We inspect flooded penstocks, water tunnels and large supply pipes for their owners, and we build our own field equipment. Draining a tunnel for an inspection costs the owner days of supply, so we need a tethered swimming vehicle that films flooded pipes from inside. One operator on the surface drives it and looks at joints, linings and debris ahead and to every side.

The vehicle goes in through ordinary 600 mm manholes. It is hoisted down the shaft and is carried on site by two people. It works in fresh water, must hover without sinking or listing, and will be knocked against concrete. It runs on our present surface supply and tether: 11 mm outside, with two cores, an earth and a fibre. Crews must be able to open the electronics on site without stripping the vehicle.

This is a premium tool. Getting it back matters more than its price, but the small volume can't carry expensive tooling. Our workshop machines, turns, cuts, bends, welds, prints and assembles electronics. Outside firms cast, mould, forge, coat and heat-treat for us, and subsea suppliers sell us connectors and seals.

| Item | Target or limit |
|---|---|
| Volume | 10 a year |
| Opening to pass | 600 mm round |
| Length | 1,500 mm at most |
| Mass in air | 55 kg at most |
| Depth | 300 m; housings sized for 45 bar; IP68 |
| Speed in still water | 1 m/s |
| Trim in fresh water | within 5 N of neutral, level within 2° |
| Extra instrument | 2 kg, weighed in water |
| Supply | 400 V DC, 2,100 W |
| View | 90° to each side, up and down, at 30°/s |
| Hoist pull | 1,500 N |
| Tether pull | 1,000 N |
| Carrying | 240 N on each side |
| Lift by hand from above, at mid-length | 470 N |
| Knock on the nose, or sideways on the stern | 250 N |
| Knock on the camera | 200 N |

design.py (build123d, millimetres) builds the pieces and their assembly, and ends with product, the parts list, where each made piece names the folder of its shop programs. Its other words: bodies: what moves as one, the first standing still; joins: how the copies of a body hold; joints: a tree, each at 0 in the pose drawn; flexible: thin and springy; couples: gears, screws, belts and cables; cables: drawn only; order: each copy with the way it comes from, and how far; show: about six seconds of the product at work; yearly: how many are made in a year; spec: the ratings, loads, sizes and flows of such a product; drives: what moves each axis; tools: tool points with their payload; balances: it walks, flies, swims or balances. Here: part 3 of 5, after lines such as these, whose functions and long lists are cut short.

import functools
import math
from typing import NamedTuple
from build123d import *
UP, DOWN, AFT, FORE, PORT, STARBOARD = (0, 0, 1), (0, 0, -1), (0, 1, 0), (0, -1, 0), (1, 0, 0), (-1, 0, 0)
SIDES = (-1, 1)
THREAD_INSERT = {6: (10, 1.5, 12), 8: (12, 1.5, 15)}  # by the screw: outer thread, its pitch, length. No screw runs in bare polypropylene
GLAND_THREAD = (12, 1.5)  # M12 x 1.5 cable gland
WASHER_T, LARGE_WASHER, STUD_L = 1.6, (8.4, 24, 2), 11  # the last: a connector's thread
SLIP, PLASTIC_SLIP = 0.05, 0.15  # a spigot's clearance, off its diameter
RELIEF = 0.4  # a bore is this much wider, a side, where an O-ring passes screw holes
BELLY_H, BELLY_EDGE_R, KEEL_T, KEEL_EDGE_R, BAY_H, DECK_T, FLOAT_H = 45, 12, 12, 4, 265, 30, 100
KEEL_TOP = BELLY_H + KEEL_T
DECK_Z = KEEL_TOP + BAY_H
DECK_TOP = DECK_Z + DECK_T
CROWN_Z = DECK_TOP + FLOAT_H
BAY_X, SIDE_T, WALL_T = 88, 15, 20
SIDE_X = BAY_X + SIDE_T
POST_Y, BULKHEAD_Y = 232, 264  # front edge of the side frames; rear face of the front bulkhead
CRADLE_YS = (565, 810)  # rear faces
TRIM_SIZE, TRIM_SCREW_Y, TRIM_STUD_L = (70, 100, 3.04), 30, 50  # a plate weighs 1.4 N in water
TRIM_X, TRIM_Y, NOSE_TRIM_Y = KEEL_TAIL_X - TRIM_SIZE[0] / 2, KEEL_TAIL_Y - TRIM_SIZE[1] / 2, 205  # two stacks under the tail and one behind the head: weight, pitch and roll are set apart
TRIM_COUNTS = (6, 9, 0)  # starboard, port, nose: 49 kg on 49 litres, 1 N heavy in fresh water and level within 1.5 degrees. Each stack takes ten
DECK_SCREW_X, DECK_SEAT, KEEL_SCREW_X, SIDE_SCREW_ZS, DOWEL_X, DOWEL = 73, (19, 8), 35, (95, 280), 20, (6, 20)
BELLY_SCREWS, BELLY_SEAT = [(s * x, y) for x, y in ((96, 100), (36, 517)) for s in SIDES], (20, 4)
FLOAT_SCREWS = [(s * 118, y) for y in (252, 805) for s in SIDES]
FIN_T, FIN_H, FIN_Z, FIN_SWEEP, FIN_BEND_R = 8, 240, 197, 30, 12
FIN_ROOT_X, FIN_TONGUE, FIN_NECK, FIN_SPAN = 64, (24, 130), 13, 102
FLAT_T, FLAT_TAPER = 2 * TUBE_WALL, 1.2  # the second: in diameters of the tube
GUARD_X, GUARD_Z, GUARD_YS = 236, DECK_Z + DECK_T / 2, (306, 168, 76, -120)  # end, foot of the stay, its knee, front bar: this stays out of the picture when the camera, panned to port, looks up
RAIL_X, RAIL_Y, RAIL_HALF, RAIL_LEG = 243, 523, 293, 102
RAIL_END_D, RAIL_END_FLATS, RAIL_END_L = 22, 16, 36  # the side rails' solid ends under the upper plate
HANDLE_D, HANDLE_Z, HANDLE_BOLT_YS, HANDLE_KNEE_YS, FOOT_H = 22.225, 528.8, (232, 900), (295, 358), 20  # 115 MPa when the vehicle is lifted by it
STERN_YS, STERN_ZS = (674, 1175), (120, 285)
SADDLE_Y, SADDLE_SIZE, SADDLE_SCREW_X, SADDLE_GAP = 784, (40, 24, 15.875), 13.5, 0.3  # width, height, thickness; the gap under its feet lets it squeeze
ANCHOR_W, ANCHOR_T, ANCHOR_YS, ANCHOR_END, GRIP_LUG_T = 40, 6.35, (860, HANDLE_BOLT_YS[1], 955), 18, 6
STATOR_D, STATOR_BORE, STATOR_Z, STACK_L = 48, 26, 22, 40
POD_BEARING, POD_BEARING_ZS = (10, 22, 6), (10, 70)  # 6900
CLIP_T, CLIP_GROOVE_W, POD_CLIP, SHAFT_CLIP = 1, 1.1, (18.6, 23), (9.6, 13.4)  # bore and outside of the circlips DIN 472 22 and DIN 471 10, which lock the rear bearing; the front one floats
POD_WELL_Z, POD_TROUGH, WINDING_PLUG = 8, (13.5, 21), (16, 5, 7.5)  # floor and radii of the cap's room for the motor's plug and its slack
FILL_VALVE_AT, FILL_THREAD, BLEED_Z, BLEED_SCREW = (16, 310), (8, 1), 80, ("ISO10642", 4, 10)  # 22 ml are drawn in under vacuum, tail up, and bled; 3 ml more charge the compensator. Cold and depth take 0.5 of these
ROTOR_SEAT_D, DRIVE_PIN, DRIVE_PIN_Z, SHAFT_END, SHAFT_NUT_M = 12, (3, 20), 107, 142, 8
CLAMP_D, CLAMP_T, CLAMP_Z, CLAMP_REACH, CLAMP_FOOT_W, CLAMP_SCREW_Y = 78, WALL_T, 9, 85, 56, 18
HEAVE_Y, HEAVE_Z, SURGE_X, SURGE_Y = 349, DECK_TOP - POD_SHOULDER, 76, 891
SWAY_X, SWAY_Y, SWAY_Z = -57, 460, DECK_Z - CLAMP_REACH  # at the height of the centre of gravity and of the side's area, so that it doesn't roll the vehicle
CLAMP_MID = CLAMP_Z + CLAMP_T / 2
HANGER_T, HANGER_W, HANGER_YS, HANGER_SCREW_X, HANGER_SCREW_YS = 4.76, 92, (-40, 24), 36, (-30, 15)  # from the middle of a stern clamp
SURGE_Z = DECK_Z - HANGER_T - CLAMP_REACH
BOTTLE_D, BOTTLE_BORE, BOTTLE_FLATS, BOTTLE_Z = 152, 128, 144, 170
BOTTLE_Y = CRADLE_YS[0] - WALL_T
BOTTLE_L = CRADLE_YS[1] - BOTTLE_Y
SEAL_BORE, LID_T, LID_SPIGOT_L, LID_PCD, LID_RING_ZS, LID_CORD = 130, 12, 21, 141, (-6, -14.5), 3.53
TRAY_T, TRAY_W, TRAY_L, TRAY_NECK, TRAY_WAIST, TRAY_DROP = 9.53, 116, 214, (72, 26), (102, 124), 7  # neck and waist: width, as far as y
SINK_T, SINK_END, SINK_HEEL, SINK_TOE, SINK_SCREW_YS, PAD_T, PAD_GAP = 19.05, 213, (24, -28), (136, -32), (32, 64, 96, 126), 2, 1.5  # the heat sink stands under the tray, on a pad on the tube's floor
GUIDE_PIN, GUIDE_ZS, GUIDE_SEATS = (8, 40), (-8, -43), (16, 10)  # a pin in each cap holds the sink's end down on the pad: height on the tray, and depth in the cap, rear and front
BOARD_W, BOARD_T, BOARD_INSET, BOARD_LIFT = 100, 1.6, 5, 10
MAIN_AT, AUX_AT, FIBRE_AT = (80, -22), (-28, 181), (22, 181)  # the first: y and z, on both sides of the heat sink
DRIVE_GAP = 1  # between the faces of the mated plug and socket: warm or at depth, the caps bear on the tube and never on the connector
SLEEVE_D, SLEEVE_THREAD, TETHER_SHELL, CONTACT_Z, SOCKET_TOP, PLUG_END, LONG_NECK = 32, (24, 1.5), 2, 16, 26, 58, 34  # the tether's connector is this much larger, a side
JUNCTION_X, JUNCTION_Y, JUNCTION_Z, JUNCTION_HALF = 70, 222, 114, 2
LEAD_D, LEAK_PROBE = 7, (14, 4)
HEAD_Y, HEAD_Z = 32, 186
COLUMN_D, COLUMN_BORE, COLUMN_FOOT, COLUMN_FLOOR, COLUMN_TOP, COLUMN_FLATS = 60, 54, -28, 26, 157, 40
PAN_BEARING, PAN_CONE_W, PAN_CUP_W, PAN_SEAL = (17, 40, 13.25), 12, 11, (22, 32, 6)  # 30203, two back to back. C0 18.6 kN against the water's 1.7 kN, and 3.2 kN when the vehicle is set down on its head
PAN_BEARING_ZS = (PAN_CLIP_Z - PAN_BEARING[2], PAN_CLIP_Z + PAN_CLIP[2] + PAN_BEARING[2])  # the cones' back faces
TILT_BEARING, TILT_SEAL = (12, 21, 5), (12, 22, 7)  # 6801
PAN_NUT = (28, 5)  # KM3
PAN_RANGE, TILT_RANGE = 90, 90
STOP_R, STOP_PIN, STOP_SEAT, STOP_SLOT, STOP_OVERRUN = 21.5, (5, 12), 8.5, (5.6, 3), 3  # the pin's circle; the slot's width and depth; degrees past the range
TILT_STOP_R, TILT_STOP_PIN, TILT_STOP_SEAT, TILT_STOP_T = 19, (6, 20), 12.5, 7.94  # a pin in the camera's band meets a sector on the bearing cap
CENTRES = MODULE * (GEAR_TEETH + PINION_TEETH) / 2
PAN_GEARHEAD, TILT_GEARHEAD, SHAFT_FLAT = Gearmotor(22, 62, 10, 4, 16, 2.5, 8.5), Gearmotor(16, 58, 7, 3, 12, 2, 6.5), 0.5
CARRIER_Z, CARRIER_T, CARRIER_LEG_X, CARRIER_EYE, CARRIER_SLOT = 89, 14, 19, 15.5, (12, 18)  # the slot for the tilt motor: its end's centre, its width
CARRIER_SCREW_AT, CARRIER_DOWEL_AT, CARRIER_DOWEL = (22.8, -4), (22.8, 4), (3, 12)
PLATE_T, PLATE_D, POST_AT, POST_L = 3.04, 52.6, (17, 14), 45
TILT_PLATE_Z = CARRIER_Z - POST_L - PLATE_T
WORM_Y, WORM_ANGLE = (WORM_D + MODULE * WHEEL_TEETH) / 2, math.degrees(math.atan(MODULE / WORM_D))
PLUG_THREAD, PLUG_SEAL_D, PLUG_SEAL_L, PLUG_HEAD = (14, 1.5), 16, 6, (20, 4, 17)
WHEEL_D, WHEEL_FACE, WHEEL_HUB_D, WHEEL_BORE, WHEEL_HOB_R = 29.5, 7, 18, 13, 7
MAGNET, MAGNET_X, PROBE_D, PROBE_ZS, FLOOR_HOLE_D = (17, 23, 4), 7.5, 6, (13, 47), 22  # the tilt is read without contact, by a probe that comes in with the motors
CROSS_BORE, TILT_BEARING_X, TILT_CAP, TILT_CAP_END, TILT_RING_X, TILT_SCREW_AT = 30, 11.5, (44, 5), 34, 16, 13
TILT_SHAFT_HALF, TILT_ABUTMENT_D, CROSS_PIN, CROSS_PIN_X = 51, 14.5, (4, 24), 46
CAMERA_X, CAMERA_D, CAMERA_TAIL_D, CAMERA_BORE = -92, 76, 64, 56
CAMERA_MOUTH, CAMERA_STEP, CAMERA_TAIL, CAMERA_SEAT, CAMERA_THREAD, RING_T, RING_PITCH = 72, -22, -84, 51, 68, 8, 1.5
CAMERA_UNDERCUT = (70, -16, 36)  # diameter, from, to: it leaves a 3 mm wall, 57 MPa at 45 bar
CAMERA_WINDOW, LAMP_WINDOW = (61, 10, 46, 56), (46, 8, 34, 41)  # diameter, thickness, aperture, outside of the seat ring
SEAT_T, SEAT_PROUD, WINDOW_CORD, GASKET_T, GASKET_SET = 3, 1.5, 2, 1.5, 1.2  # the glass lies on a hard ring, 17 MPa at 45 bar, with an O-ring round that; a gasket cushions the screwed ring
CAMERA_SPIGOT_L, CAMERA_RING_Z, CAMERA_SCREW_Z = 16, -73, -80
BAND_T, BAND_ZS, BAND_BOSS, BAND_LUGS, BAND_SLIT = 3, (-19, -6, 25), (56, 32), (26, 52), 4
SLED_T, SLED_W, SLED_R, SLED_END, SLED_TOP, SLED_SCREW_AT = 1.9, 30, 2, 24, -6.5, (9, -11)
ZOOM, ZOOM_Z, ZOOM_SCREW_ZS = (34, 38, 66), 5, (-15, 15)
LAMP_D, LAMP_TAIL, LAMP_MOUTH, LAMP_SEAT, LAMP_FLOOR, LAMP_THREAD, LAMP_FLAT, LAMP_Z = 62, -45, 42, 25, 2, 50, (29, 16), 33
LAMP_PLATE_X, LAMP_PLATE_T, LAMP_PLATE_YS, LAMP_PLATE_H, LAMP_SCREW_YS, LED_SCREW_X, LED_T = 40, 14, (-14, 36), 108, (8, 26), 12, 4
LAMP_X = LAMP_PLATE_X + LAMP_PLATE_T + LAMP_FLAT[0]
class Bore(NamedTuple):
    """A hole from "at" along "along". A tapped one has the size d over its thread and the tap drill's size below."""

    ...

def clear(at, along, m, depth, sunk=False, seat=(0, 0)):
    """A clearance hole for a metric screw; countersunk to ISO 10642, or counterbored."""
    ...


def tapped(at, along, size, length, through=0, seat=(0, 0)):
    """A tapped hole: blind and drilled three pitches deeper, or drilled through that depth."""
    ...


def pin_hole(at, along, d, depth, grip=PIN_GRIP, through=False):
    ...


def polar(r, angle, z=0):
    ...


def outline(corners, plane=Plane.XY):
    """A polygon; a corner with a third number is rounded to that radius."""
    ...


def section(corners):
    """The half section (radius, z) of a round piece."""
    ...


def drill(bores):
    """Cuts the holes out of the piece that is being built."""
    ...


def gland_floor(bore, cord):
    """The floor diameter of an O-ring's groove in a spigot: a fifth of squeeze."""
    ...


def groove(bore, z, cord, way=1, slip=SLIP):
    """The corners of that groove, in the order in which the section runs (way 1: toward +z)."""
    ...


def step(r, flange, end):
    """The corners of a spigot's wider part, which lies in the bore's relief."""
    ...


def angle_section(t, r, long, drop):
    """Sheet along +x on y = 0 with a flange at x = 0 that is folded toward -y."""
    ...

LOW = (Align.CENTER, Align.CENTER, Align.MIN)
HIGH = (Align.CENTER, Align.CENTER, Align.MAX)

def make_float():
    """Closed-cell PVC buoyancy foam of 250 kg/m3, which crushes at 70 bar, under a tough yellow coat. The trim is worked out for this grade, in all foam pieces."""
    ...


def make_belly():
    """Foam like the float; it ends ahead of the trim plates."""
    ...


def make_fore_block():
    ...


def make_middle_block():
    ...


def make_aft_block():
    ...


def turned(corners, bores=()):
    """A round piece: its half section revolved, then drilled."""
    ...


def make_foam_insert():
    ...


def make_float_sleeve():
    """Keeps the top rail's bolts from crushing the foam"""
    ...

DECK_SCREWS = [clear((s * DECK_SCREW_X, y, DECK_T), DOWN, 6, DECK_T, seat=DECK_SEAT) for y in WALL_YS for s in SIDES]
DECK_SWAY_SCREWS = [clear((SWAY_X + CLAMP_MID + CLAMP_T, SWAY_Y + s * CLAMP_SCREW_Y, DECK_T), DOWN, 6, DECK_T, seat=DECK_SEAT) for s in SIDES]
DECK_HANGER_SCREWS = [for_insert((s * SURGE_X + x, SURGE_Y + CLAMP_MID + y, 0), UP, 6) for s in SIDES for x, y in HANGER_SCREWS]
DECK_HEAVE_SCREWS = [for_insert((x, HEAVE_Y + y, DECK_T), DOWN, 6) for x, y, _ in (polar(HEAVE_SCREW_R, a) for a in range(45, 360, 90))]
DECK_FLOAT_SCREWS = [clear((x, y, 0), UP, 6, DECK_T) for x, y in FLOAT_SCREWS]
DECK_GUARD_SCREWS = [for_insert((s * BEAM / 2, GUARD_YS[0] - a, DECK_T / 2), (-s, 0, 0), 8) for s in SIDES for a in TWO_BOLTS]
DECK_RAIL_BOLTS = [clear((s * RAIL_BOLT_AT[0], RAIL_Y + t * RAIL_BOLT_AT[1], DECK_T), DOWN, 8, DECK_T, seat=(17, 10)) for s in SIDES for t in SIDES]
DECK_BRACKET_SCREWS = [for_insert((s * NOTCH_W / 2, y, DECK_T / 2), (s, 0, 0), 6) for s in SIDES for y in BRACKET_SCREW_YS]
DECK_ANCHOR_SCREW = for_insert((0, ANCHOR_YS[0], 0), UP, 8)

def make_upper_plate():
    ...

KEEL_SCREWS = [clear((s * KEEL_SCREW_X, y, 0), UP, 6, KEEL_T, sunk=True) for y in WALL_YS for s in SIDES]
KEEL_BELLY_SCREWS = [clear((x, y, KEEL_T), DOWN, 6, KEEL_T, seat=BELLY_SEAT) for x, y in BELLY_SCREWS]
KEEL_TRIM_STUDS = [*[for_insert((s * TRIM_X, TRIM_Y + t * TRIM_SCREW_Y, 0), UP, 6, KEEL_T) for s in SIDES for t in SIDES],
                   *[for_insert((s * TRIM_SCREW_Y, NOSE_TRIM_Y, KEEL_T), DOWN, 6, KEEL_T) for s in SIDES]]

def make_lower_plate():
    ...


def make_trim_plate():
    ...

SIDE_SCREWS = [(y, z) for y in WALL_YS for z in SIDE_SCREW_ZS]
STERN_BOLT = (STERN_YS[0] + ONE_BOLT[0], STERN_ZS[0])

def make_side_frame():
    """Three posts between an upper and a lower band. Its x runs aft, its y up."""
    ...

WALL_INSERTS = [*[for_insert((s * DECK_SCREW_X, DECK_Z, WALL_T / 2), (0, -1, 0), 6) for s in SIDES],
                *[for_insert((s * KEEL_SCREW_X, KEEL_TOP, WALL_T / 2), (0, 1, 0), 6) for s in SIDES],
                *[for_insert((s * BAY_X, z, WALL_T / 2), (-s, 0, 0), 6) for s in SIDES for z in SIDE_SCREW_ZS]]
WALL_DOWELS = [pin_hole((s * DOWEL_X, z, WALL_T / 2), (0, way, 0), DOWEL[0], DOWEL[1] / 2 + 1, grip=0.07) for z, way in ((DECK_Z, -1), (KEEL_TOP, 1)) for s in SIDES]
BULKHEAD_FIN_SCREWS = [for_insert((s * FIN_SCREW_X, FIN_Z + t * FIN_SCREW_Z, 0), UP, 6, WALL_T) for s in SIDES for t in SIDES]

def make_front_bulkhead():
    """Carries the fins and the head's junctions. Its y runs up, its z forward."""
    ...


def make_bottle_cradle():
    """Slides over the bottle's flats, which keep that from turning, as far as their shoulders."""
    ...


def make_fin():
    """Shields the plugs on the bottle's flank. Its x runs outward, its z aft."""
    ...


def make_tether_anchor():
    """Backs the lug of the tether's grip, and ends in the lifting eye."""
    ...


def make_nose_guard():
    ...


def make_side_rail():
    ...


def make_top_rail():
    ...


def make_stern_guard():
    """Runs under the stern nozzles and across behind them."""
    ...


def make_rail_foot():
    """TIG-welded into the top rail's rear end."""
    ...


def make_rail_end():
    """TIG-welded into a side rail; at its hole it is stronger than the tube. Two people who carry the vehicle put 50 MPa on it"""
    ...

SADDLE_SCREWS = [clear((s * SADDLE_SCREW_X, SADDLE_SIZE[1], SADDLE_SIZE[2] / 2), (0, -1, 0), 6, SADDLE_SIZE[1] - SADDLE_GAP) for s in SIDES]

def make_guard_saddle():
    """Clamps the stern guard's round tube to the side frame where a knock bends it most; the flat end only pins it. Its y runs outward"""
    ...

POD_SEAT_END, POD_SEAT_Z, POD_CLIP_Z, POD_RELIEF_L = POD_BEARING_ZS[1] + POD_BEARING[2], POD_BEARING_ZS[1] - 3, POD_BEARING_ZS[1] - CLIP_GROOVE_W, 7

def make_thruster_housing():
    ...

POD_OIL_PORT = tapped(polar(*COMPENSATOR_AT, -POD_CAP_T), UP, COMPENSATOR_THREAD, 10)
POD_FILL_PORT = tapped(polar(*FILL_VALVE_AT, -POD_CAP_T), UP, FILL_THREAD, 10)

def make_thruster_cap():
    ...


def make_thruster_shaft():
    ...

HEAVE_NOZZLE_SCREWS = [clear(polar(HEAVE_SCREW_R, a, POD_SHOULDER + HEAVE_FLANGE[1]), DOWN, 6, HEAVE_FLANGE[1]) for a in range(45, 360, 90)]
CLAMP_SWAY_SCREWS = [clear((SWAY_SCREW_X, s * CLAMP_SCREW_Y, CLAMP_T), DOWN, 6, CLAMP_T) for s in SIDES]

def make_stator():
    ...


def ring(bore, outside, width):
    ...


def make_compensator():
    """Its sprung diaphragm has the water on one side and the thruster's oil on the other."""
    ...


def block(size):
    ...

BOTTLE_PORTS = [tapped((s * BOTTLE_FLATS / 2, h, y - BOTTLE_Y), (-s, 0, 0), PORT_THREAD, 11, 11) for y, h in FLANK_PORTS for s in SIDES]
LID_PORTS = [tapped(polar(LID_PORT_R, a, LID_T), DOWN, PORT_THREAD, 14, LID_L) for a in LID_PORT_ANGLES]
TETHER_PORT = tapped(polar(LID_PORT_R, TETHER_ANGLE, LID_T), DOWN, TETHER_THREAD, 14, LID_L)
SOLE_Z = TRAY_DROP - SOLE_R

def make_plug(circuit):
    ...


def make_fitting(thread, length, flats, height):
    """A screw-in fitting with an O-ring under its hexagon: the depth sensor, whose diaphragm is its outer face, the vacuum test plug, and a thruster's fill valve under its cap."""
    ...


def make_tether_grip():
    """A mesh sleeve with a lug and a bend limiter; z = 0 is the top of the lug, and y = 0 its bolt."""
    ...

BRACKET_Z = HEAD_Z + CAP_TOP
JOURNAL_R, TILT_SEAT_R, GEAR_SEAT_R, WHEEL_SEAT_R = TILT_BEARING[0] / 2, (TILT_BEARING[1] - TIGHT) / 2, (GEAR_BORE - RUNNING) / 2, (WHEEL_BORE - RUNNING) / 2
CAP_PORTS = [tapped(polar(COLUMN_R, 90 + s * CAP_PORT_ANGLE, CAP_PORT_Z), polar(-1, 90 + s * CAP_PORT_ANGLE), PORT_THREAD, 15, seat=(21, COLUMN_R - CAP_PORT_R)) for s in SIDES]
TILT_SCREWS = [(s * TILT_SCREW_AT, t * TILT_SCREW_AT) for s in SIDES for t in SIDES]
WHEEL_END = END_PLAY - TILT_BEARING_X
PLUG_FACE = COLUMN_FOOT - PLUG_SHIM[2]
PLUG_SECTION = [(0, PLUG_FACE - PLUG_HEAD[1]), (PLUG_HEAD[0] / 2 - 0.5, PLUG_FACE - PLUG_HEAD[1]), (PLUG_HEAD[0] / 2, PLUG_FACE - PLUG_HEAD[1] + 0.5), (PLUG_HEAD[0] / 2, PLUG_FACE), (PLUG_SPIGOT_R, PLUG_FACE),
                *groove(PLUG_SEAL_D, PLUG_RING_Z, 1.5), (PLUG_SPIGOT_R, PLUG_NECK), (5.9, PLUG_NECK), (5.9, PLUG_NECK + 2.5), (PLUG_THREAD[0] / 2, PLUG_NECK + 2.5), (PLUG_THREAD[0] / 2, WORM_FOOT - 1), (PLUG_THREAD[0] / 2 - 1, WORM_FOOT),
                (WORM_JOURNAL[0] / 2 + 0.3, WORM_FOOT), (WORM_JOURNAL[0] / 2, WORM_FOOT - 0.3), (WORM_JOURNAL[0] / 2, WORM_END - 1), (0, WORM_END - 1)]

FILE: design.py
def make_worm_plug():
    """Closes the column's foot and is the worm's lower bearing."""
    with BuildPart() as part:
        revolve(section(PLUG_SECTION), Axis.Z)
        with Locations(*[(s * (PLUG_HEAD[2] / 2 + 2), 0, PLUG_FACE) for s in SIDES]):
            Box(4, PLUG_HEAD[0], PLUG_HEAD[1], align=HIGH, mode=Mode.SUBTRACT)  # spanner flats
    return part.part


TILT_LAND_R, TILT_SEAT_END = JOURNAL_R - 0.015, TILT_BEARING_X + TILT_BEARING[2] + 0.5  # the bearings pass over the seals' lands without scoring them
TILT_SHAFT_END = [(JOURNAL_R, TILT_SEAT_END), (TILT_LAND_R, TILT_SEAT_END + 0.5), (TILT_LAND_R, TILT_SHAFT_HALF - 1.2), (JOURNAL_R - 0.6, TILT_SHAFT_HALF), (0, TILT_SHAFT_HALF)]
WHEEL_SEAT_ZS, TILT_COLLAR_END = (WHEEL_END + 0.4, WHEEL_FACE / 2), TILT_BEARING_X - 1
TILT_SHAFT_SECTION = [*[(r, -z) for r, z in reversed(TILT_SHAFT_END)], (JOURNAL_R, WHEEL_SEAT_ZS[0]), (WHEEL_SEAT_R - 0.15, WHEEL_SEAT_ZS[0]), (WHEEL_SEAT_R, WHEEL_SEAT_ZS[0] + 0.6), (WHEEL_SEAT_R, WHEEL_SEAT_ZS[1]),
                      (MAGNET[0] / 2, WHEEL_SEAT_ZS[1]), (MAGNET[0] / 2, TILT_COLLAR_END), (TILT_ABUTMENT_D / 2, TILT_COLLAR_END), (TILT_ABUTMENT_D / 2, TILT_BEARING_X), (JOURNAL_R, TILT_BEARING_X), *TILT_SHAFT_END]
TILT_SHAFT_HOLES = [pin_hole((0, JOURNAL_R, -CROSS_PIN_X), (0, -1, 0), CROSS_PIN[0], 2 * JOURNAL_R, through=True), pin_hole((JOURNAL_R, 0, CROSS_PIN_X), (-1, 0, 0), CROSS_PIN[0], 2 * JOURNAL_R, through=True)]


def make_tilt_shaft():
    """Its collar and the wheel's hub stand between the bearings' inner rings. Cross pins hold the camera's band and the lamp plate."""
    return turned(TILT_SHAFT_SECTION, TILT_SHAFT_HOLES)


TILT_SPIGOT_R, TILT_FACE = (CROSS_BORE - SLIP) / 2, COLUMN_FLATS / 2
TILT_SEAL_X, TILT_FLANGE_X = TILT_CAP_END - 2 * TILT_SEAL[2], TILT_FACE + TILT_CAP[1]
TILT_CAP_SECTION = [(TILT_SPIGOT_R - 0.4, TILT_BEARING_X), (TILT_SPIGOT_R, TILT_BEARING_X + 1), *groove(CROSS_BORE, TILT_RING_X, 1.5), (TILT_SPIGOT_R, TILT_FACE), (TILT_CAP[0] / 2, TILT_FACE),
                    (TILT_CAP[0] / 2, TILT_FLANGE_X - 0.4), (TILT_CAP[0] / 2 - 0.4, TILT_FLANGE_X), (14.5, TILT_FLANGE_X), (14.5, TILT_CAP_END - 0.5), (14, TILT_CAP_END),
                    (TILT_SEAL[1] / 2 + 0.3, TILT_CAP_END), (TILT_SEAL[1] / 2, TILT_CAP_END - 0.8), (TILT_SEAL[1] / 2, TILT_SEAL_X), (9, TILT_SEAL_X), (9, TILT_BEARING_X + TILT_BEARING[2]),
                    (TILT_SEAT_R, TILT_BEARING_X + TILT_BEARING[2]), (TILT_SEAT_R, TILT_BEARING_X + 0.3), (TILT_SEAT_R + 0.3, TILT_BEARING_X)]
TILT_CAP_SCREWS = [clear((x, y, TILT_FLANGE_X), DOWN, 3, TILT_CAP[1]) for x, y in TILT_SCREWS]


def make_tilt_bearing_cap():
    return turned(TILT_CAP_SECTION, TILT_CAP_SCREWS)


TILT_STOP_SCREWS = [clear((x, y, TILT_STOP_T), DOWN, 3, TILT_STOP_T) for x, y in TILT_SCREWS if x > 0]
TILT_STOP_HALF = 180 - TILT_RANGE - STOP_OVERRUN - math.degrees(math.asin(TILT_STOP_PIN[0] / 2 / TILT_STOP_R))


def make_tilt_stop():
    """A sector under the starboard cap's two rear screws: it saves the camera's and the lamps' leads when the clutch slips."""
    with BuildPart() as part:
        with BuildSketch(Plane.XZ.rotated((0, 0, -TILT_STOP_HALF))):
            with Locations((CROSS_BORE / 2, 0)):
                Rectangle((TILT_CAP[0] - CROSS_BORE) / 2, TILT_STOP_T, align=Align.MIN)
        revolve(axis=Axis.Z, revolution_arc=2 * TILT_STOP_HALF)
        drill(TILT_STOP_SCREWS)
    return part.part


def motor_holes(motor):
    return [tapped((s * motor.screw_x, 0, 0), DOWN, motor.screw, 5) for s in SIDES]


def make_gearmotor(motor):
    bore, r, pilot = motor.shaft / 2 + 0.03, motor.d / 2, motor.pilot / 2 - 0.01
    return turned([(0, -motor.length), (r, -motor.length, 1), (r, 0), (pilot, 0), (pilot, 2), (bore, 2), (bore, -8.1), (0, -8.1)], motor_holes(motor))


def make_gearmotor_shaft(motor):
    r = motor.shaft / 2 - 0.01
    with BuildPart() as part:
        revolve(section([(0, -8), (r, -8), (r, motor.shaft_l - 0.3), (r - 0.3, motor.shaft_l), (0, motor.shaft_l)]), Axis.Z)
        with Locations((motor.shaft / 2, 0, 2.5)):
            Box(2 * SHAFT_FLAT, motor.shaft, motor.shaft_l, align=LOW, mode=Mode.SUBTRACT)
    return part.part


def make_post(m, flats, length, stud):
    """A hexagon spacer from z = 0 up, with its stud below and a tapped hole above."""
    with BuildPart() as part:
        with BuildSketch():
            RegularPolygon(flats / 2, 6, major_radius=False)
        extrude(amount=length)
        Cylinder(m / 2, stud, align=HIGH)
        with Locations((0, 0, length)):
            Hole(m / 2, 2 * m)
    return part.part


# ---------------------------------------------------------------- camera and lamps: their z looks forward, their x at the column


def window_seat(mouth, seat, thread, window):
    """The threaded mouth, the thread's relief, the window's room and the seat ring's counterbore, from the mouth inward."""
    end, room, floor = ring_end(seat, window) - 0.2, window[0] / 2 + 0.5, seat - SEAT_T
    return [(thread / 2, mouth), (thread / 2, end), (thread / 2 + 0.2, end), (thread / 2 + 0.2, end - 3), (room, end - 3), (room, seat - SEAT_PROUD), (window[3] / 2, seat - SEAT_PROUD), (window[3] / 2, floor), (window[2] / 2, floor)]


def ring_end(seat, window):
    return seat + window[1] + GASKET_SET


def seat_section(window):
    """An acetal ring under the glass; it is also the inner wall of the O-ring's groove."""
    inner, outer = window[2] / 2, (window[3] - PLASTIC_SLIP) / 2
    return [(inner, 0), (outer - 0.4, 0), (outer, 0.4), (outer, SEAT_T), (inner, SEAT_T)]


def make_camera_seat():
    return turned(seat_section(CAMERA_WINDOW))


def make_lamp_seat():
    return turned(seat_section(LAMP_WINDOW))


def ring_section(d, mouth, seat, thread, window):
    """A window ring: it stops on its flange with the gasket squeezed, and that holds the glass down on its seat."""
    end, front, eye = ring_end(seat, window), mouth + RING_T, window[2] / 2 + 1
    return [(eye, end), (thread / 2 - 1, end), (thread / 2, end + 1), (thread / 2, mouth - 2.5), (thread / 2 - 1.2, mouth - 2.5), (thread / 2 - 1.2, mouth), (d / 2 - 0.3, mouth), (d / 2, mouth + 0.3), (d / 2, front, 1.2),
            (d / 2 - 7, front), (eye + 2, mouth), (eye, mouth)]


def spanner_holes(d, mouth):
    return [Bore((s * (d / 2 - 4), 0, mouth + RING_T), DOWN, 3, 3, through=False) for s in SIDES]


CAMERA_R, CAMERA_TAIL_R, CAMERA_SCREW_ANGLES = CAMERA_D / 2, CAMERA_TAIL_D / 2, (30, 150, 270)
CAMERA_RELIEF_Z, CAMERA_LEDGE = CAMERA_SCREW_Z + 2.5, CAMERA_SEAT - 9
CAMERA_SECTION = [(CAMERA_BORE / 2 + RELIEF + 0.5, CAMERA_TAIL), (CAMERA_TAIL_R - 0.3, CAMERA_TAIL), (CAMERA_TAIL_R, CAMERA_TAIL + 0.3), (CAMERA_TAIL_R, CAMERA_STEP - 6), (CAMERA_R, CAMERA_STEP), (CAMERA_R, CAMERA_MOUTH - 0.3), (CAMERA_R - 0.3, CAMERA_MOUTH),
                  *window_seat(CAMERA_MOUTH, CAMERA_SEAT, CAMERA_THREAD, CAMERA_WINDOW), (CAMERA_WINDOW[2] / 2, CAMERA_LEDGE), (CAMERA_BORE / 2, CAMERA_LEDGE),
                  (CAMERA_BORE / 2, CAMERA_UNDERCUT[2]), (CAMERA_UNDERCUT[0] / 2, CAMERA_UNDERCUT[2]), (CAMERA_UNDERCUT[0] / 2, CAMERA_UNDERCUT[1]), (CAMERA_BORE / 2, CAMERA_UNDERCUT[1]),
                  (CAMERA_BORE / 2, CAMERA_RELIEF_Z + 1.5), (CAMERA_BORE / 2 + RELIEF, CAMERA_RELIEF_Z), (CAMERA_BORE / 2 + RELIEF, CAMERA_TAIL + 1.5)]
CAMERA_SCREWS = [clear(polar(CAMERA_TAIL_R, a, CAMERA_SCREW_Z), polar(-1, a), 3, CAMERA_TAIL_R - CAMERA_BORE / 2 + 0.2) for a in CAMERA_SCREW_ANGLES]
CAMERA_RING_SECTION = ring_section(CAMERA_D, CAMERA_MOUTH, CAMERA_SEAT, CAMERA_THREAD, CAMERA_WINDOW)


def make_camera_housing():
    return turned(CAMERA_SECTION, CAMERA_SCREWS)


def make_camera_ring():
    return turned(CAMERA_RING_SECTION, spanner_holes(CAMERA_D, CAMERA_MOUTH))


CAMERA_SPIGOT_R, CAMERA_BACK, SLED_Z = (CAMERA_BORE - PLASTIC_SLIP) / 2, CAMERA_TAIL - RING_T, CAMERA_TAIL + CAMERA_SPIGOT_L
CAMERA_CAP_SECTION = [(0, CAMERA_BACK), (CAMERA_TAIL_R, CAMERA_BACK, 3), (CAMERA_TAIL_R, CAMERA_TAIL), *step(CAMERA_SPIGOT_R, CAMERA_TAIL, CAMERA_RELIEF_Z - 0.2), *groove(CAMERA_BORE, CAMERA_RING_Z, 2, slip=PLASTIC_SLIP), (CAMERA_SPIGOT_R, SLED_Z - 1), (CAMERA_SPIGOT_R - 0.5, SLED_Z), (0, SLED_Z)]
CAMERA_CAP_HOLES = [tapped((0, 0, CAMERA_BACK), UP, GLAND_THREAD, 11, SLED_Z - CAMERA_BACK), *[tapped(polar(CAMERA_SPIGOT_R + RELIEF, a, CAMERA_SCREW_Z), polar(-1, a), 3, 7.4) for a in CAMERA_SCREW_ANGLES],
                    *[tapped((s * SLED_SCREW_AT[0], SLED_SCREW_AT[1], SLED_Z), DOWN, 3, 7.5) for s in SIDES]]


def make_camera_cap():
    """Acetal, which keeps the nose light: 17 MPa on its flange at 45 bar"""
    return turned(CAMERA_CAP_SECTION, CAMERA_CAP_HOLES)


SLED_L, SLED_RISE = SLED_END - SLED_Z, SLED_TOP + ZOOM[1] / 2
SLED_ZOOM_SCREWS = [clear((0, z - SLED_Z, SLED_T), DOWN, 3, SLED_T) for z in ZOOM_SCREW_ZS]
SLED_CAP_SCREWS = [clear((s * SLED_SCREW_AT[0], SLED_T, -SLED_SCREW_AT[1] - ZOOM[1] / 2), (0, -1, 0), 3, SLED_T) for s in SIDES]


def make_camera_sled():
    """Holds the zoom block on the rear cap. Its y runs forward, its z down."""
    with BuildPart() as part:
        extrude(outline(angle_section(SLED_T, SLED_R, SLED_L, SLED_RISE), Plane.YZ), SLED_W / 2, both=True)
        drill(SLED_ZOOM_SCREWS + SLED_CAP_SCREWS)
    return part.part


ZOOM_HOLES = [tapped((0, -ZOOM[1] / 2, z), (0, 1, 0), 3, 5.5) for z in ZOOM_SCREW_ZS]


def make_zoom_block():
    with BuildPart() as part:
        with Locations((0, 0, ZOOM_Z)):
            Box(*ZOOM)
        z = ZOOM_Z + ZOOM[2] / 2
        revolve(section([(0, z), (16.5, z), (16.5, CAMERA_SEAT - 1), (14, CAMERA_SEAT - 1), (13, CAMERA_SEAT - 4), (0, CAMERA_SEAT - 2)]), Axis.Z)
        drill(ZOOM_HOLES)
    return part.part


def gasket_size(window):
    return window[2], window[0] + 0.9, GASKET_T


def make_camera_gasket():
    return ring(*gasket_size(CAMERA_WINDOW))


def make_lamp_gasket():
    return ring(*gasket_size(LAMP_WINDOW))


BAND_MID, BAND_LUG_T = (BAND_ZS[0] + BAND_ZS[1]) / 2, (BAND_LUGS[0] - BAND_SLIT) / 2
BAND_PINCH = clear((-BAND_LUGS[0] / 2, BAND_LUGS[1] - 6, BAND_MID), (1, 0, 0), 4, BAND_LUG_T)
BAND_PIN = pin_hole((-CAMERA_X - CROSS_PIN_X, BAND_BOSS[1] / 2, 0), (0, -1, 0), CROSS_PIN[0], BAND_BOSS[1], grip=0, through=True)
BAND_STOP = pin_hole((BAND_BOSS[0], 0, TILT_STOP_R), (-1, 0, 0), TILT_STOP_PIN[0], TILT_STOP_SEAT + 0.5)
BAND_HOLES = [BAND_PINCH, tapped((BAND_LUGS[0] / 2, BAND_LUGS[1] - 6, BAND_MID), (-1, 0, 0), 4, BAND_LUG_T, BAND_LUG_T), BAND_STOP,
              Bore((BAND_BOSS[0], 0, 0), (-1, 0, 0), 2 * JOURNAL_R, BAND_BOSS[0] - CAMERA_R + 1, reamed=True), BAND_PIN]


def make_camera_band():
    """A slit band on a saddle that sits on the tilt shaft."""
    with BuildPart() as part:
        with BuildSketch(Plane.XY.offset(BAND_ZS[0])) as band:
            Circle(CAMERA_R + BAND_T)
            Rectangle(*BAND_BOSS, align=(Align.MIN, Align.CENTER))
            Rectangle(*BAND_LUGS, align=(Align.CENTER, Align.MIN))
            fillet([v for v in band.vertices() if abs(math.hypot(v.X, v.Y) - CAMERA_R - BAND_T) < 0.01 and abs(v.Y) > 1], 5)
            Rectangle(BAND_SLIT, BAND_LUGS[1], align=(Align.CENTER, Align.MIN), mode=Mode.SUBTRACT)
        extrude(amount=BAND_ZS[1] - BAND_ZS[0])
        with BuildSketch(Plane.XY.offset(BAND_ZS[1])):
            Rectangle(*BAND_BOSS, align=(Align.MIN, Align.CENTER))
        extrude(amount=BAND_ZS[2] - BAND_ZS[1])
        Cylinder(CAMERA_R, CAMERA_D, mode=Mode.SUBTRACT)
        drill(BAND_HOLES)
    return part.part


LAMP_PLATE_SCREWS = [clear((y, s * LAMP_Z, 0), UP, 5, LAMP_PLATE_T, sunk=True) for s in SIDES for y in LAMP_SCREW_YS]
LAMP_PIN = pin_hole((LAMP_PLATE_YS[0], 0, CROSS_PIN_X - LAMP_PLATE_X), (1, 0, 0), CROSS_PIN[0], CROSS_PIN[1] / 2 + 1 - LAMP_PLATE_YS[0], grip=0)
LAMP_PLATE_HOLES = [*LAMP_PLATE_SCREWS, Bore((0, 0, 0), UP, 2 * JOURNAL_R, LAMP_PLATE_T, reamed=True), LAMP_PIN,
                    Bore((LAMP_PLATE_YS[1], 0, LAMP_PIN.at[2]), (-1, 0, 0), 3, LAMP_PLATE_YS[1] - CROSS_PIN[1] / 2)]  # a punch drives the pin out through the last


def make_lamp_plate():
    """Its x runs aft, its y up."""
    with BuildPart() as part:
        with BuildSketch():
            with Locations((sum(LAMP_PLATE_YS) / 2, 0)):
                RectangleRounded(LAMP_PLATE_YS[1] - LAMP_PLATE_YS[0], LAMP_PLATE_H, 3)
        extrude(amount=LAMP_PLATE_T)
        drill(LAMP_PLATE_HOLES)
    return part.part


LAMP_R = LAMP_D / 2
LAMP_SECTION = [(0, LAMP_TAIL), (LAMP_R, LAMP_TAIL, 8), (LAMP_R, LAMP_MOUTH - 0.3), (LAMP_R - 0.3, LAMP_MOUTH), *window_seat(LAMP_MOUTH, LAMP_SEAT, LAMP_THREAD, LAMP_WINDOW), (LAMP_WINDOW[2] / 2, LAMP_FLOOR), (0, LAMP_FLOOR)]
LAMP_HOLES = [tapped((0, 0, LAMP_TAIL), UP, GLAND_THREAD, 11, LAMP_FLOOR - LAMP_TAIL), *[tapped((LAMP_FLAT[0], 0, -y), (-1, 0, 0), 5, 12.5) for y in LAMP_SCREW_YS], *[tapped((0, s * LED_SCREW_X, LAMP_FLOOR), DOWN, 3, 7) for s in SIDES]]
LAMP_RING_SECTION = ring_section(LAMP_D, LAMP_MOUTH, LAMP_SEAT, LAMP_THREAD, LAMP_WINDOW)

def make_lamp_body():
    with BuildPart() as part:
        revolve(section(LAMP_SECTION), Axis.Z)
        with Locations((LAMP_FLAT[0], 0, LAMP_FLAT[1])):
            Box(5, LAMP_D, 2 * LAMP_D, align=(Align.MIN, Align.CENTER, Align.MAX), mode=Mode.SUBTRACT)
        drill(LAMP_HOLES)
    return part.part


def make_lamp_bezel():
    return turned(LAMP_RING_SECTION, spanner_holes(LAMP_D, LAMP_MOUTH))


LED_SCREWS = [clear((0, s * LED_SCREW_X, LED_T), DOWN, 3, LED_T) for s in SIDES]


def make_led_module():
    return turned([(0, 0), (16, 0), (16, LED_T), (5.5, LED_T), (5, LED_T + 1), (0, LED_T + 1)], LED_SCREWS)


def make_reflector():
    top = LAMP_SEAT - LAMP_FLOOR - 0.5
    return turned([(5.6, LED_T), (7, LED_T), (16.7, top), (15.7, top)])


ELBOW_OUT = (18, 11)  # the outlet: sideways, and above the face


def make_elbow_gland():
    with BuildPart() as part:
        Cylinder(GLAND_THREAD[0] / 2, 8, align=HIGH)
        revolve(section([(0, 0), (9, 0), (9, 19, 5), (0, 19)]), Axis.Z)
        with BuildSketch(Plane.YZ):
            with Locations((0, ELBOW_OUT[1])):
                Circle(6.5)
        extrude(amount=ELBOW_OUT[0])
    return part.part


# ---------------------------------------------------------------- standard parts

SCREW_HEADS = {"ISO4762": {2: (3.8, 2, 1.5), 2.5: (4.5, 2.5, 2), 3: (5.5, 3, 2.5), 4: (7, 4, 3), 5: (8.5, 5, 4), 6: (10, 6, 5), 8: (13, 8, 6)},  # diameter, height, key
               "ISO7380": {3: (5.7, 1.65, 2), 4: (7.6, 2.2, 2.5), 6: (10.5, 3.3, 4), 8: (14, 4.4, 5)},
               "ISO10642": {3: (6.72, 1.86, 2), 4: (8.96, 2.48, 2.5), 5: (11.2, 3.1, 3), 6: (13.44, 3.72, 4)}}


@functools.cache
def make_screw(kind, m, length):
    d, k, key = SCREW_HEADS[kind][m]
    tip = [(0, -length), (m / 2 - min(0.12 * m, 0.6), -length), (m / 2, min(0.12 * m, 0.6) - length)]
    head, top, deep = {"ISO4762": ([(m / 2, 0), (d / 2, 0), (d / 2, 0.9 * k), (0.45 * d, k)], k, 0.55 * k),
                       "ISO7380": ([(m / 2, 0), (d / 2, 0), (d / 2, 0.15 * k), (0.45 * d, 0.42 * k), (0.36 * d, 0.72 * k), (0.23 * d, k)], k, 0.6 * k),
                       "ISO10642": ([(m / 2, -k), (d / 2, 0)], 0, 0.7 * k)}[kind]
    with BuildPart() as part:
        revolve(section([*tip, *head, (0, top)]), Axis.Z)
        with BuildSketch(Plane.XY.offset(top)):
            RegularPolygon(key / 2, 6, major_radius=False)
        extrude(amount=-deep, mode=Mode.SUBTRACT)
    return part.part


def make_nut(m, flats, height, collar=0):
    with BuildPart() as part:
        with BuildSketch():
            RegularPolygon(flats / 2, 6, major_radius=False)
        extrude(amount=height)
        revolve(section([(m / 2, 0), (flats / 2, 0), (0.6 * flats, 0.08 * flats), (0.6 * flats, height - 0.08 * flats), (flats / 2, height), (m / 2, height)]), Axis.Z, mode=Mode.INTERSECT)
        if collar:
            revolve(section([(m / 2, height), (0.47 * flats, height), (0.4 * flats, height + collar), (m / 2, height + collar)]), Axis.Z)
    return part.part


def make_ring_nut():
    with BuildPart() as part:
        add(ring(PAN_BEARING[0], *PAN_NUT))
        with PolarLocations(PAN_NUT[0] / 2, 4):
            Box(4, 4, PAN_NUT[1], align=LOW, mode=Mode.SUBTRACT)  # slots for a hook spanner
    return part.part


def make_pin(d, length):
    return turned([(0, 0), (d / 2 - 0.3, 0), (d / 2, 0.3), (d / 2, length - 0.3), (d / 2 - 0.3, length), (0, length)])


def make_o_ring(bore, cord):
    with BuildPart() as part:
        Torus((bore + cord) / 2, cord / 2)
    return part.part


def make_stud(m, length):
    return turned([(0, -length), (0.4 * m, -length), (m / 2, 0.1 * m - length), (m / 2, 0), (0, 0)])


def make_thread_insert(m):
    d, _, length = THREAD_INSERT[m]
    return turned([(m / 2, -length), (d / 2 - 0.8, -length), (d / 2, 0.8 - length), (d / 2, 0), (m / 2, 0)])


def make_circlip(bore, outside, thickness=CLIP_T):
    with BuildPart() as part:
        with BuildSketch():
            Circle(outside / 2)
            Circle(bore / 2, mode=Mode.SUBTRACT)
            Rectangle(outside, 0.15 * outside, align=(Align.MIN, Align.CENTER), mode=Mode.SUBTRACT)
        extrude(amount=thickness)
    return part.part


def make_bearing(size):
    """The inner and the outer ring."""
    split = size[0] + 0.32 * (size[1] - size[0])
    return ring(size[0], split, size[2]), ring(split + 0.4, size[1], size[2])


def make_taper_bearing():
    """The cone with its rollers, from its back face, and the cup."""
    (bore, outside, width), rib = PAN_BEARING, 1

    def race(z):
        return 15.7 + (width - z) * math.tan(math.radians(13))

    cone = [(bore / 2, 0), (14.3, 0), (14.3, rib), (race(rib) - SLIP, rib), (race(PAN_CONE_W) - SLIP, PAN_CONE_W), (bore / 2, PAN_CONE_W)]
    front = width - PAN_CUP_W
    return turned(cone), turned([(race(front), front), (outside / 2, front), (outside / 2, width), (race(width), width)])


def make_seal(shaft, outside, width):
    return turned([(shaft / 2 + 1, 0), (outside / 2 + 0.08, 0), (outside / 2 + 0.08, width), (shaft / 2 + 1, width), (shaft / 2 - 0.15, width / 2)])


GLAND_L = 22


def make_gland():
    with BuildPart() as part:
        revolve(section([(0, -8), (6, -8), (6, 5.5), (8.35, 5.5), (8.35, 16), (6, GLAND_L), (0, GLAND_L)]), Axis.Z)
        with BuildSketch():
            RegularPolygon(7.5, 6, major_radius=False)
        extrude(amount=3.5)
    return part.part


# ---------------------------------------------------------------- places


def frame(origin, z, x=None):
    return Location(Plane(origin, x_dir=x, z_dir=z))


def screws(places, bores, lift=0):
    """Where the screws of these holes bear, for each place of the piece; lift: what lies under the heads."""
    return [place * frame(Vector(b.at) + Vector(b.along) * (b.seat[1] - lift), -Vector(b.along)) for place in places for b in bores]


DECK, KEEL, HEAD = Pos(0, 0, DECK_Z), Pos(0, 0, BELLY_H), Pos(0, HEAD_Y, HEAD_Z)
BULKHEAD, *CRADLES = [frame((0, y, 0), FORE, PORT) for y in (BULKHEAD_Y, *CRADLE_YS)]
THRUSTER_NAMES = ["starboard surge", "port surge", "heave", "sway"]
THRUSTERS = [*[frame((s * SURGE_X, SURGE_Y, SURGE_Z), AFT, UP) for s in SIDES], frame((0, HEAVE_Y, HEAVE_Z), UP, FORE), frame((SWAY_X, SWAY_Y, SWAY_Z), PORT, UP)]
CLAMP_OF = {1: 1, 2: 2, 4: 3}  # by the thruster's number, that of its clamp and plain nozzle
CLAMPED, HEAVE = [THRUSTERS[n - 1] for n in CLAMP_OF], THRUSTERS[2]
CLAMPS = [place * Pos(0, 0, CLAMP_MID) * Rot(turn, 0, 0) * Pos(0, 0, -CLAMP_T / 2) for place, turn in zip(CLAMPED, (180, 0, 180))]
HANGERS = [Pos(s * SURGE_X, SURGE_Y + CLAMP_MID, DECK_Z - HANGER_T) for s in SIDES]
WINDING_PLUG_Y = -POD_TROUGH[0] - 0.3 - WINDING_PLUG[1] / 2
BOTTLE = frame((0, BOTTLE_Y, BOTTLE_Z), AFT, STARBOARD)
FRONT_LID, REAR_LID = BOTTLE * Rot(0, 180, 0), BOTTLE * Pos(0, 0, BOTTLE_L)
TRAY = frame((0, CRADLE_YS[1] - LID_SPIGOT_L, BOTTLE_Z - TRAY_DROP), UP, STARBOARD)
TRAY_FOOT = TRAY * frame((0, 0, 0), (0, 1, 0), (-1, 0, 0))
SINK = TRAY * frame((-SINK_T / 2, 0, 0), (1, 0, 0), (0, 1, 0))
MAINS = [TRAY * frame((s * SINK_T / 2, *MAIN_AT), (-s, 0, 0), UP) for s in SIDES]
BOARD_Z, LEAK_Z = TRAY_T + BOARD_LIFT, SOLE_Z + LEAK_PROBE[0] / 2 + 1.5
DRAWER = TRAY * Pos(0, SINK_END, SINK_TOE[1])
DRAWER_SOCKET = DRAWER * Pos(0, DRIVE_GAP, 0)
FLANK_SOCKETS, LID_SOCKETS, HEAD_SOCKETS = screws([BOTTLE], BOTTLE_PORTS), screws([REAR_LID], LID_PORTS), screws([HEAD], CAP_PORTS)
TETHER_SOCKET, = screws([REAR_LID], [TETHER_PORT])
JUNCTIONS = [Pos(s * JUNCTION_X, JUNCTION_Y, JUNCTION_Z) for s in SIDES]
PLUGS = [*FLANK_SOCKETS, *LID_SOCKETS, *[place * Pos(0, 0, LONG_NECK) for place in HEAD_SOCKETS], *[place * Pos(0, 0, JUNCTION_HALF) for place in JUNCTIONS], TETHER_SOCKET]
PLUG_CIRCUITS = [*["thruster"] * 4, "camera", "sensor", "motor", "lamp", "motor", "sensor", "camera", "lamp", "tether"]
BRACKET = Pos(0, 0, BRACKET_Z)
PAN_MOTOR = HEAD * Pos(0, -CENTRES, CARRIER_Z)
TILT_MOTOR = HEAD * frame((0, WORM_Y, TILT_PLATE_Z + PLATE_T), DOWN, PORT)
WORM = HEAD * Pos(0, WORM_Y, 0) * Rot(0, 0, 90)
TILT_ENDS = [HEAD * frame((0, 0, 0), way, AFT) for way in (STARBOARD, PORT)]
TILT, TILT_STOP = TILT_ENDS[1], TILT_ENDS[0] * Pos(0, 0, TILT_FLANGE_X)
CAMERA = HEAD * frame((CAMERA_X, 0, 0), FORE, PORT)
SLED = CAMERA * frame((0, -ZOOM[1] / 2, SLED_Z), (0, -1, 0), (1, 0, 0))
LAMP_PLATE = TILT * Pos(0, 0, LAMP_PLATE_X)
LAMPS = [HEAD * frame((LAMP_X, 0, s * LAMP_Z), FORE, STARBOARD) for s in SIDES]
ELBOWS = [CAMERA * frame((0, 0, CAMERA_BACK), DOWN, (1, 0, 0)), *[place * frame((0, 0, LAMP_TAIL), DOWN, (1, 0, 0)) for place in LAMPS]]
ANCHOR_Z = DECK_Z - ANCHOR_T
SIDE_RAILS = [Pos(0, RAIL_Y, DECK_Z - RAIL_END_FLATS / 2) * Rot(0, 0, a) for a in (180, 0)]
RAIL_ENDS = [rail * frame((RAIL_X - RAIL_LEG, s * (RAIL_HALF + RAIL_LEG), 0), (1, -s, 0), UP) for rail in SIDE_RAILS for s in SIDES]
SADDLES = [frame((s * SIDE_X, SADDLE_Y, STERN_ZS[0]), (0, s, 0), UP) * Pos(0, 0, -SADDLE_SIZE[2] / 2) for s in SIDES]
TRIM_STACKS = [*[frame((s * TRIM_X, TRIM_Y, BELLY_H), DOWN, PORT) for s in SIDES], frame((0, NOSE_TRIM_Y, KEEL_TOP), UP, AFT)]
WALLS = {"Front bulkhead-1": BULKHEAD, "Bottle cradle-1": CRADLES[0], "Bottle cradle-2": CRADLES[1]}
M6_INSERTS = [(host, place) for host, base, bores in (*[(host, base, WALL_INSERTS) for host, base in WALLS.items()], ("Front bulkhead-1", BULKHEAD, BULKHEAD_FIN_SCREWS), ("Lower plate-1", KEEL, KEEL_TRIM_STUDS),
                                                      ("Upper plate-1", DECK, DECK_HANGER_SCREWS + DECK_HEAVE_SCREWS + DECK_BRACKET_SCREWS)) for place in screws([base], bores)]
M6_INSERTS += [(f"Side frame-{n}", place) for n, saddle in enumerate(SADDLES, 1) for place in screws([saddle], SADDLE_SCREWS, -SADDLE_SIZE[1])]
M8_INSERTS = [("Upper plate-1", place) for place in screws([DECK], [*DECK_GUARD_SCREWS, DECK_ANCHOR_SCREW])]
DOWELS = [(host, place) for host, base in WALLS.items() for place in screws([base], WALL_DOWELS)]

SCREW = {"Deck screw": ("ISO4762", 6, 40), "Keel screw": ("ISO10642", 6, 30), "Side screw": ("ISO7380", 6, 30), "Heave screw": ("ISO7380", 6, 20), "Fin screw": ("ISO7380", 6, 25),
         "Float screw": ("ISO4762", 6, 45), "Belly screw": ("ISO7380", 6, 25), "Rail screw": ("ISO7380", 8, 20), "Rail bolt": ("ISO4762", 8, 50), "Stern bolt": ("ISO7380", 8, 35),
         "Top rail bolt": ("ISO4762", 8, 150), "Anchor screw": ("ISO4762", 8, 20), "Grip bolt": ("ISO7380", 8, 25), "Thruster cap screw": ("ISO7380", 4, 10), "Nozzle screw": ("ISO4762", 4, 12),
         "Clamp screw": ("ISO4762", 5, 30), "Bottle screw": ("ISO4762", 5, 35), "Tray screw": ("ISO4762", 5, 20), "Unit screw": ("ISO4762", 3, 14), "Converter screw": ("ISO4762", 3, 16), "Board screw": ("ISO4762", 3, 6),
         "Earth screw": ("ISO4762", 4, 8), "Anode screw": ("ISO4762", 6, 20), "Bracket screw": ("ISO7380", 6, 20), "Spindle screw": ("ISO7380", 6, 16), "Column screw": ("ISO10642", 3, 8), "Motor screw": ("ISO4762", 2.5, 16),
         "Tilt motor screw": ("ISO4762", 2, 6), "Carrier screw": ("ISO4762", 3, 35), "Plate screw": ("ISO7380", 4, 10), "Tilt cap screw": ("ISO4762", 3, 10), "Stop screw": ("ISO7380", 3, 20),
         "Camera screw": ("ISO7380", 3, 10), "Sled screw": ("ISO4762", 3, 8), "Zoom screw": ("ISO7380", 3, 6), "Band screw": ("ISO4762", 4, 25), "Lamp screw": ("ISO10642", 5, 25), "LED screw": ("ISO4762", 3, 10),
         "Saddle screw": ("ISO7380", 6, 35), "Sway screw": ("ISO4762", 6, 40), "Drive plug screw": ("ISO4762", 3, 16), "Drive socket screw": ("ISO4762", 3, 10),
         "Hanger screw": ("ISO4762", 6, 20), "Stern clamp screw": ("ISO10642", 6, 25), "Tray foot screw": ("ISO10642", 5, 20), "Sink screw": ("ISO10642", 5, 20)}  # with thread lock; in wetted aluminium with insulating paste
PINS = {"Drive pin": DRIVE_PIN, "Stop pin": STOP_PIN, "Tilt stop pin": TILT_STOP_PIN, "Cross pin": CROSS_PIN, "Carrier dowel": CARRIER_DOWEL, "Frame dowel": DOWEL, "Guide pin": GUIDE_PIN}
SEALED_BORES = {"Thruster O-ring": (STATOR_D, 2), "Bottle O-ring": (SEAL_BORE, LID_CORD), "Pan O-ring": (COLUMN_BORE, 2), "Tilt O-ring": (CROSS_BORE, 1.5), "Plug O-ring": (PLUG_SEAL_D, 1.5), "Camera O-ring": (CAMERA_BORE, 2)}
O_RING = {**{name: (gland_floor(bore, cord), cord) for name, (bore, cord) in SEALED_BORES.items()}, "Window O-ring": (CAMERA_WINDOW[3], WINDOW_CORD), "Lamp O-ring": (LAMP_WINDOW[3], WINDOW_CORD)}


def each(part, places, z=0):
    return [place * Pos(0, 0, z) * part for place in places]


def fitted(name, places):
    return each(make_screw(*SCREW[name]), places)


def seated(name, places, *zs):
    return each(make_o_ring(*O_RING[name]), [place * Pos(0, 0, z) for place in places for z in zs])


def plugs_of(circuit):
    return each(make_plug(circuit), [place for place, its in zip(PLUGS, PLUG_CIRCUITS) if its == circuit])


def on_studs(heights):
    """The places on both studs of each trim stack, at a height for each stack."""
    return [stack * Pos(0, s * TRIM_SCREW_Y, z) for stack, z in zip(TRIM_STACKS, heights) for s in SIDES]


if __name__ == "__main__":
    pod_inner, pod_outer = make_bearing(POD_BEARING)
    pan_inner, pan_outer = make_taper_bearing()
    tilt_inner, tilt_outer = make_bearing(TILT_BEARING)
    pod_bearings = [place * Pos(0, 0, z) for place in THRUSTERS for z in POD_BEARING_ZS]
    pan_bearings = [HEAD * frame((0, 0, z), way) for z, way in zip(PAN_BEARING_ZS, (UP, DOWN))]
    washer_6, washer_8, nut_8 = ring(6.4, 18, WASHER_T), ring(8.4, 16, WASHER_T), make_nut(8, 13, 6.8, 2.4)
    stern_nuts = [frame((s * BAY_X, *STERN_BOLT), (-s, 0, 0)) for s in SIDES]
    side_screws = [frame((s * SIDE_X, y, z), (s, 0, 0)) for s in SIDES for y, z in SIDE_SCREWS]
    on_plastic = [*screws([DECK], DECK_FLOAT_SCREWS), *screws([KEEL], KEEL_BELLY_SCREWS), *side_screws, *screws([BULKHEAD], BULKHEAD_FIN_SCREWS, FIN_T),
                  *screws([DECK], DECK_SCREWS + DECK_SWAY_SCREWS), *screws([HEAVE], HEAVE_NOZZLE_SCREWS), *screws(CLAMPS[2:], CLAMP_SWAY_SCREWS)]
    assembly = Compound(children=[
        KEEL * make_lower_plate(),  # Lower plate-1
        DECK * make_upper_plate(),  # Upper plate-1
        Pos(0, 0, DECK_TOP) * make_float(),  # Float-1
        *each(make_fore_block(), [DECK, DECK * Pos(0, 0, DECK_T) * Rot(0, 180, 0)]),  # Fore block
        DECK * make_middle_block(),  # Middle block-1
        DECK * make_aft_block(),  # Aft block-1
        make_belly(),  # Belly-1
        *each(make_foam_insert(), [*[frame((x, y, DECK_TOP), DOWN) for x, y in FLOAT_SCREWS], *[Pos(x, y, BELLY_H) for x, y in BELLY_SCREWS]]),  # Foam insert
        *each(make_float_sleeve(), [Pos(0, y, DECK_TOP) for y in HANDLE_BOLT_YS]),  # Float sleeve
        *each(make_side_frame(), [frame((x, 0, 0), PORT, AFT) for x in (-SIDE_X, BAY_X)]),  # Side frame
        BULKHEAD * make_front_bulkhead(),  # Front bulkhead-1
        *each(make_bottle_cradle(), CRADLES),  # Bottle cradle
        *each(make_fin(), [frame((s * FIN_ROOT_X, BULKHEAD_Y, FIN_Z), AFT, (s, 0, 0)) for s in SIDES]),  # Fin
        *each(make_thread_insert(6), [place for _, place in M6_INSERTS]),  # Insert M6
        *each(make_thread_insert(8), [place for _, place in M8_INSERTS]),  # Insert M8
        *each(make_pin(*DOWEL), [place for _, place in DOWELS], -DOWEL[1] / 2),  # Frame dowel
        *each(make_trim_plate(), [stack * Pos(0, 0, k * TRIM_SIZE[2]) for stack, count in zip(TRIM_STACKS, TRIM_COUNTS) for k in range(count)]),  # Trim plate
        *each(make_stud(6, TRIM_STUD_L), on_studs([TRIM_STUD_L - KEEL_T] * len(TRIM_STACKS))),  # Trim stud
        *each(make_nut(6, 10, 5.2, 1.8), on_studs([count * TRIM_SIZE[2] for count in TRIM_COUNTS])),  # Trim nut
        Pos(0, 0, GUARD_Z) * make_nose_guard(),  # Nose guard-1
        *each(make_side_rail(), SIDE_RAILS),  # Side rail
        *each(make_rail_end(), RAIL_ENDS),  # Rail end
        Pos(0, 0, CROWN_Z) * make_top_rail(),  # Top rail-1
        Pos(0, HANDLE_BOLT_YS[1], CROWN_Z) * make_rail_foot(),  # Rail foot-1
        make_stern_guard(),  # Stern guard-1
        *each(make_guard_saddle(), SADDLES),  # Guard saddle
        *fitted("Saddle screw", screws(SADDLES, SADDLE_SCREWS)),  # Saddle screw
        Pos(0, 0, ANCHOR_Z) * make_tether_anchor(),  # Tether anchor-1
        Pos(0, ANCHOR_YS[2], ANCHOR_Z) * make_tether_grip(),  # Tether grip-1
        *fitted("Deck screw", screws([DECK], DECK_SCREWS + DECK_SWAY_SCREWS, WASHER_T)),  # Deck screw
        *fitted("Keel screw", screws([KEEL], KEEL_SCREWS)),  # Keel screw
        *fitted("Side screw", [place * Pos(0, 0, WASHER_T) for place in side_screws]),  # Side screw
        *fitted("Fin screw", screws([BULKHEAD], BULKHEAD_FIN_SCREWS, FIN_T + WASHER_T)),  # Fin screw
        *fitted("Float screw", screws([DECK], DECK_FLOAT_SCREWS, WASHER_T)),  # Float screw
        *fitted("Belly screw", screws([KEEL], KEEL_BELLY_SCREWS, WASHER_T)),  # Belly screw
        *each(washer_6, on_plastic),  # Washer M6
        *fitted("Rail screw", screws([DECK], DECK_GUARD_SCREWS, FLAT_T)),  # Rail screw
        *fitted("Rail bolt", screws([DECK], DECK_RAIL_BOLTS, WASHER_T)),  # Rail bolt
        *fitted("Stern bolt", [frame((s * (SIDE_X + FLAT_T), *STERN_BOLT), (s, 0, 0)) for s in SIDES]),  # Stern bolt
        *fitted("Top rail bolt", [Pos(0, HANDLE_BOLT_YS[0], CROWN_Z + FLAT_T), frame((0, HANDLE_BOLT_YS[1], ANCHOR_Z), DOWN)]),  # Top rail bolt
        *fitted("Anchor screw", [frame((0, ANCHOR_YS[0], ANCHOR_Z), DOWN)]),  # Anchor screw
        *fitted("Grip bolt", [frame((0, ANCHOR_YS[2], ANCHOR_Z - GRIP_LUG_T), DOWN)]),  # Grip bolt
        *each(washer_8, [frame((0, HANDLE_BOLT_YS[0], DECK_Z), DOWN), *screws([DECK], DECK_RAIL_BOLTS)]),  # Washer M8
        *each(ring(*LARGE_WASHER), stern_nuts),  # Large washer
        *each(nut_8, [*[place * Pos(0, 0, LARGE_WASHER[2]) for place in stern_nuts], frame((0, HANDLE_BOLT_YS[0], DECK_Z - WASHER_T), DOWN), Pos(0, ANCHOR_YS[2], DECK_Z),
                      *[frame((*b.at[:2], DECK_Z - RAIL_END_FLATS), DOWN) for b in DECK_RAIL_BOLTS]]),  # Lock nut

        *each(make_thruster_housing(), THRUSTERS),  # Thruster housing
        *each(make_thruster_cap(), THRUSTERS),  # Thruster cap
        *each(make_stator(), THRUSTERS),  # Thruster stator
        *each(ring(ROTOR_SEAT_D + 0.04, STATOR_BORE - 1, STACK_L), THRUSTERS, STATOR_Z),  # Thruster rotor
        *each(make_thruster_shaft(), THRUSTERS),  # Thruster shaft
        *each(pod_inner, pod_bearings),  # Thruster bearing inner
        *each(pod_outer, pod_bearings),  # Thruster bearing outer
        *each(make_circlip(*POD_CLIP), THRUSTERS, POD_BEARING_ZS[1] - CLIP_T),  # Housing circlip
        *each(make_circlip(*SHAFT_CLIP), THRUSTERS, POD_SEAT_END),  # Shaft circlip
        *each(block(WINDING_PLUG), [place * Pos(0, WINDING_PLUG_Y, POD_WELL_Z) for place in THRUSTERS]),  # Winding plug
        *each(make_compensator(), screws(THRUSTERS, [POD_OIL_PORT])),  # Compensator
        *each(make_fitting(FILL_THREAD, 8, 12, 16), screws(THRUSTERS, [POD_FILL_PORT])),  # Fill valve
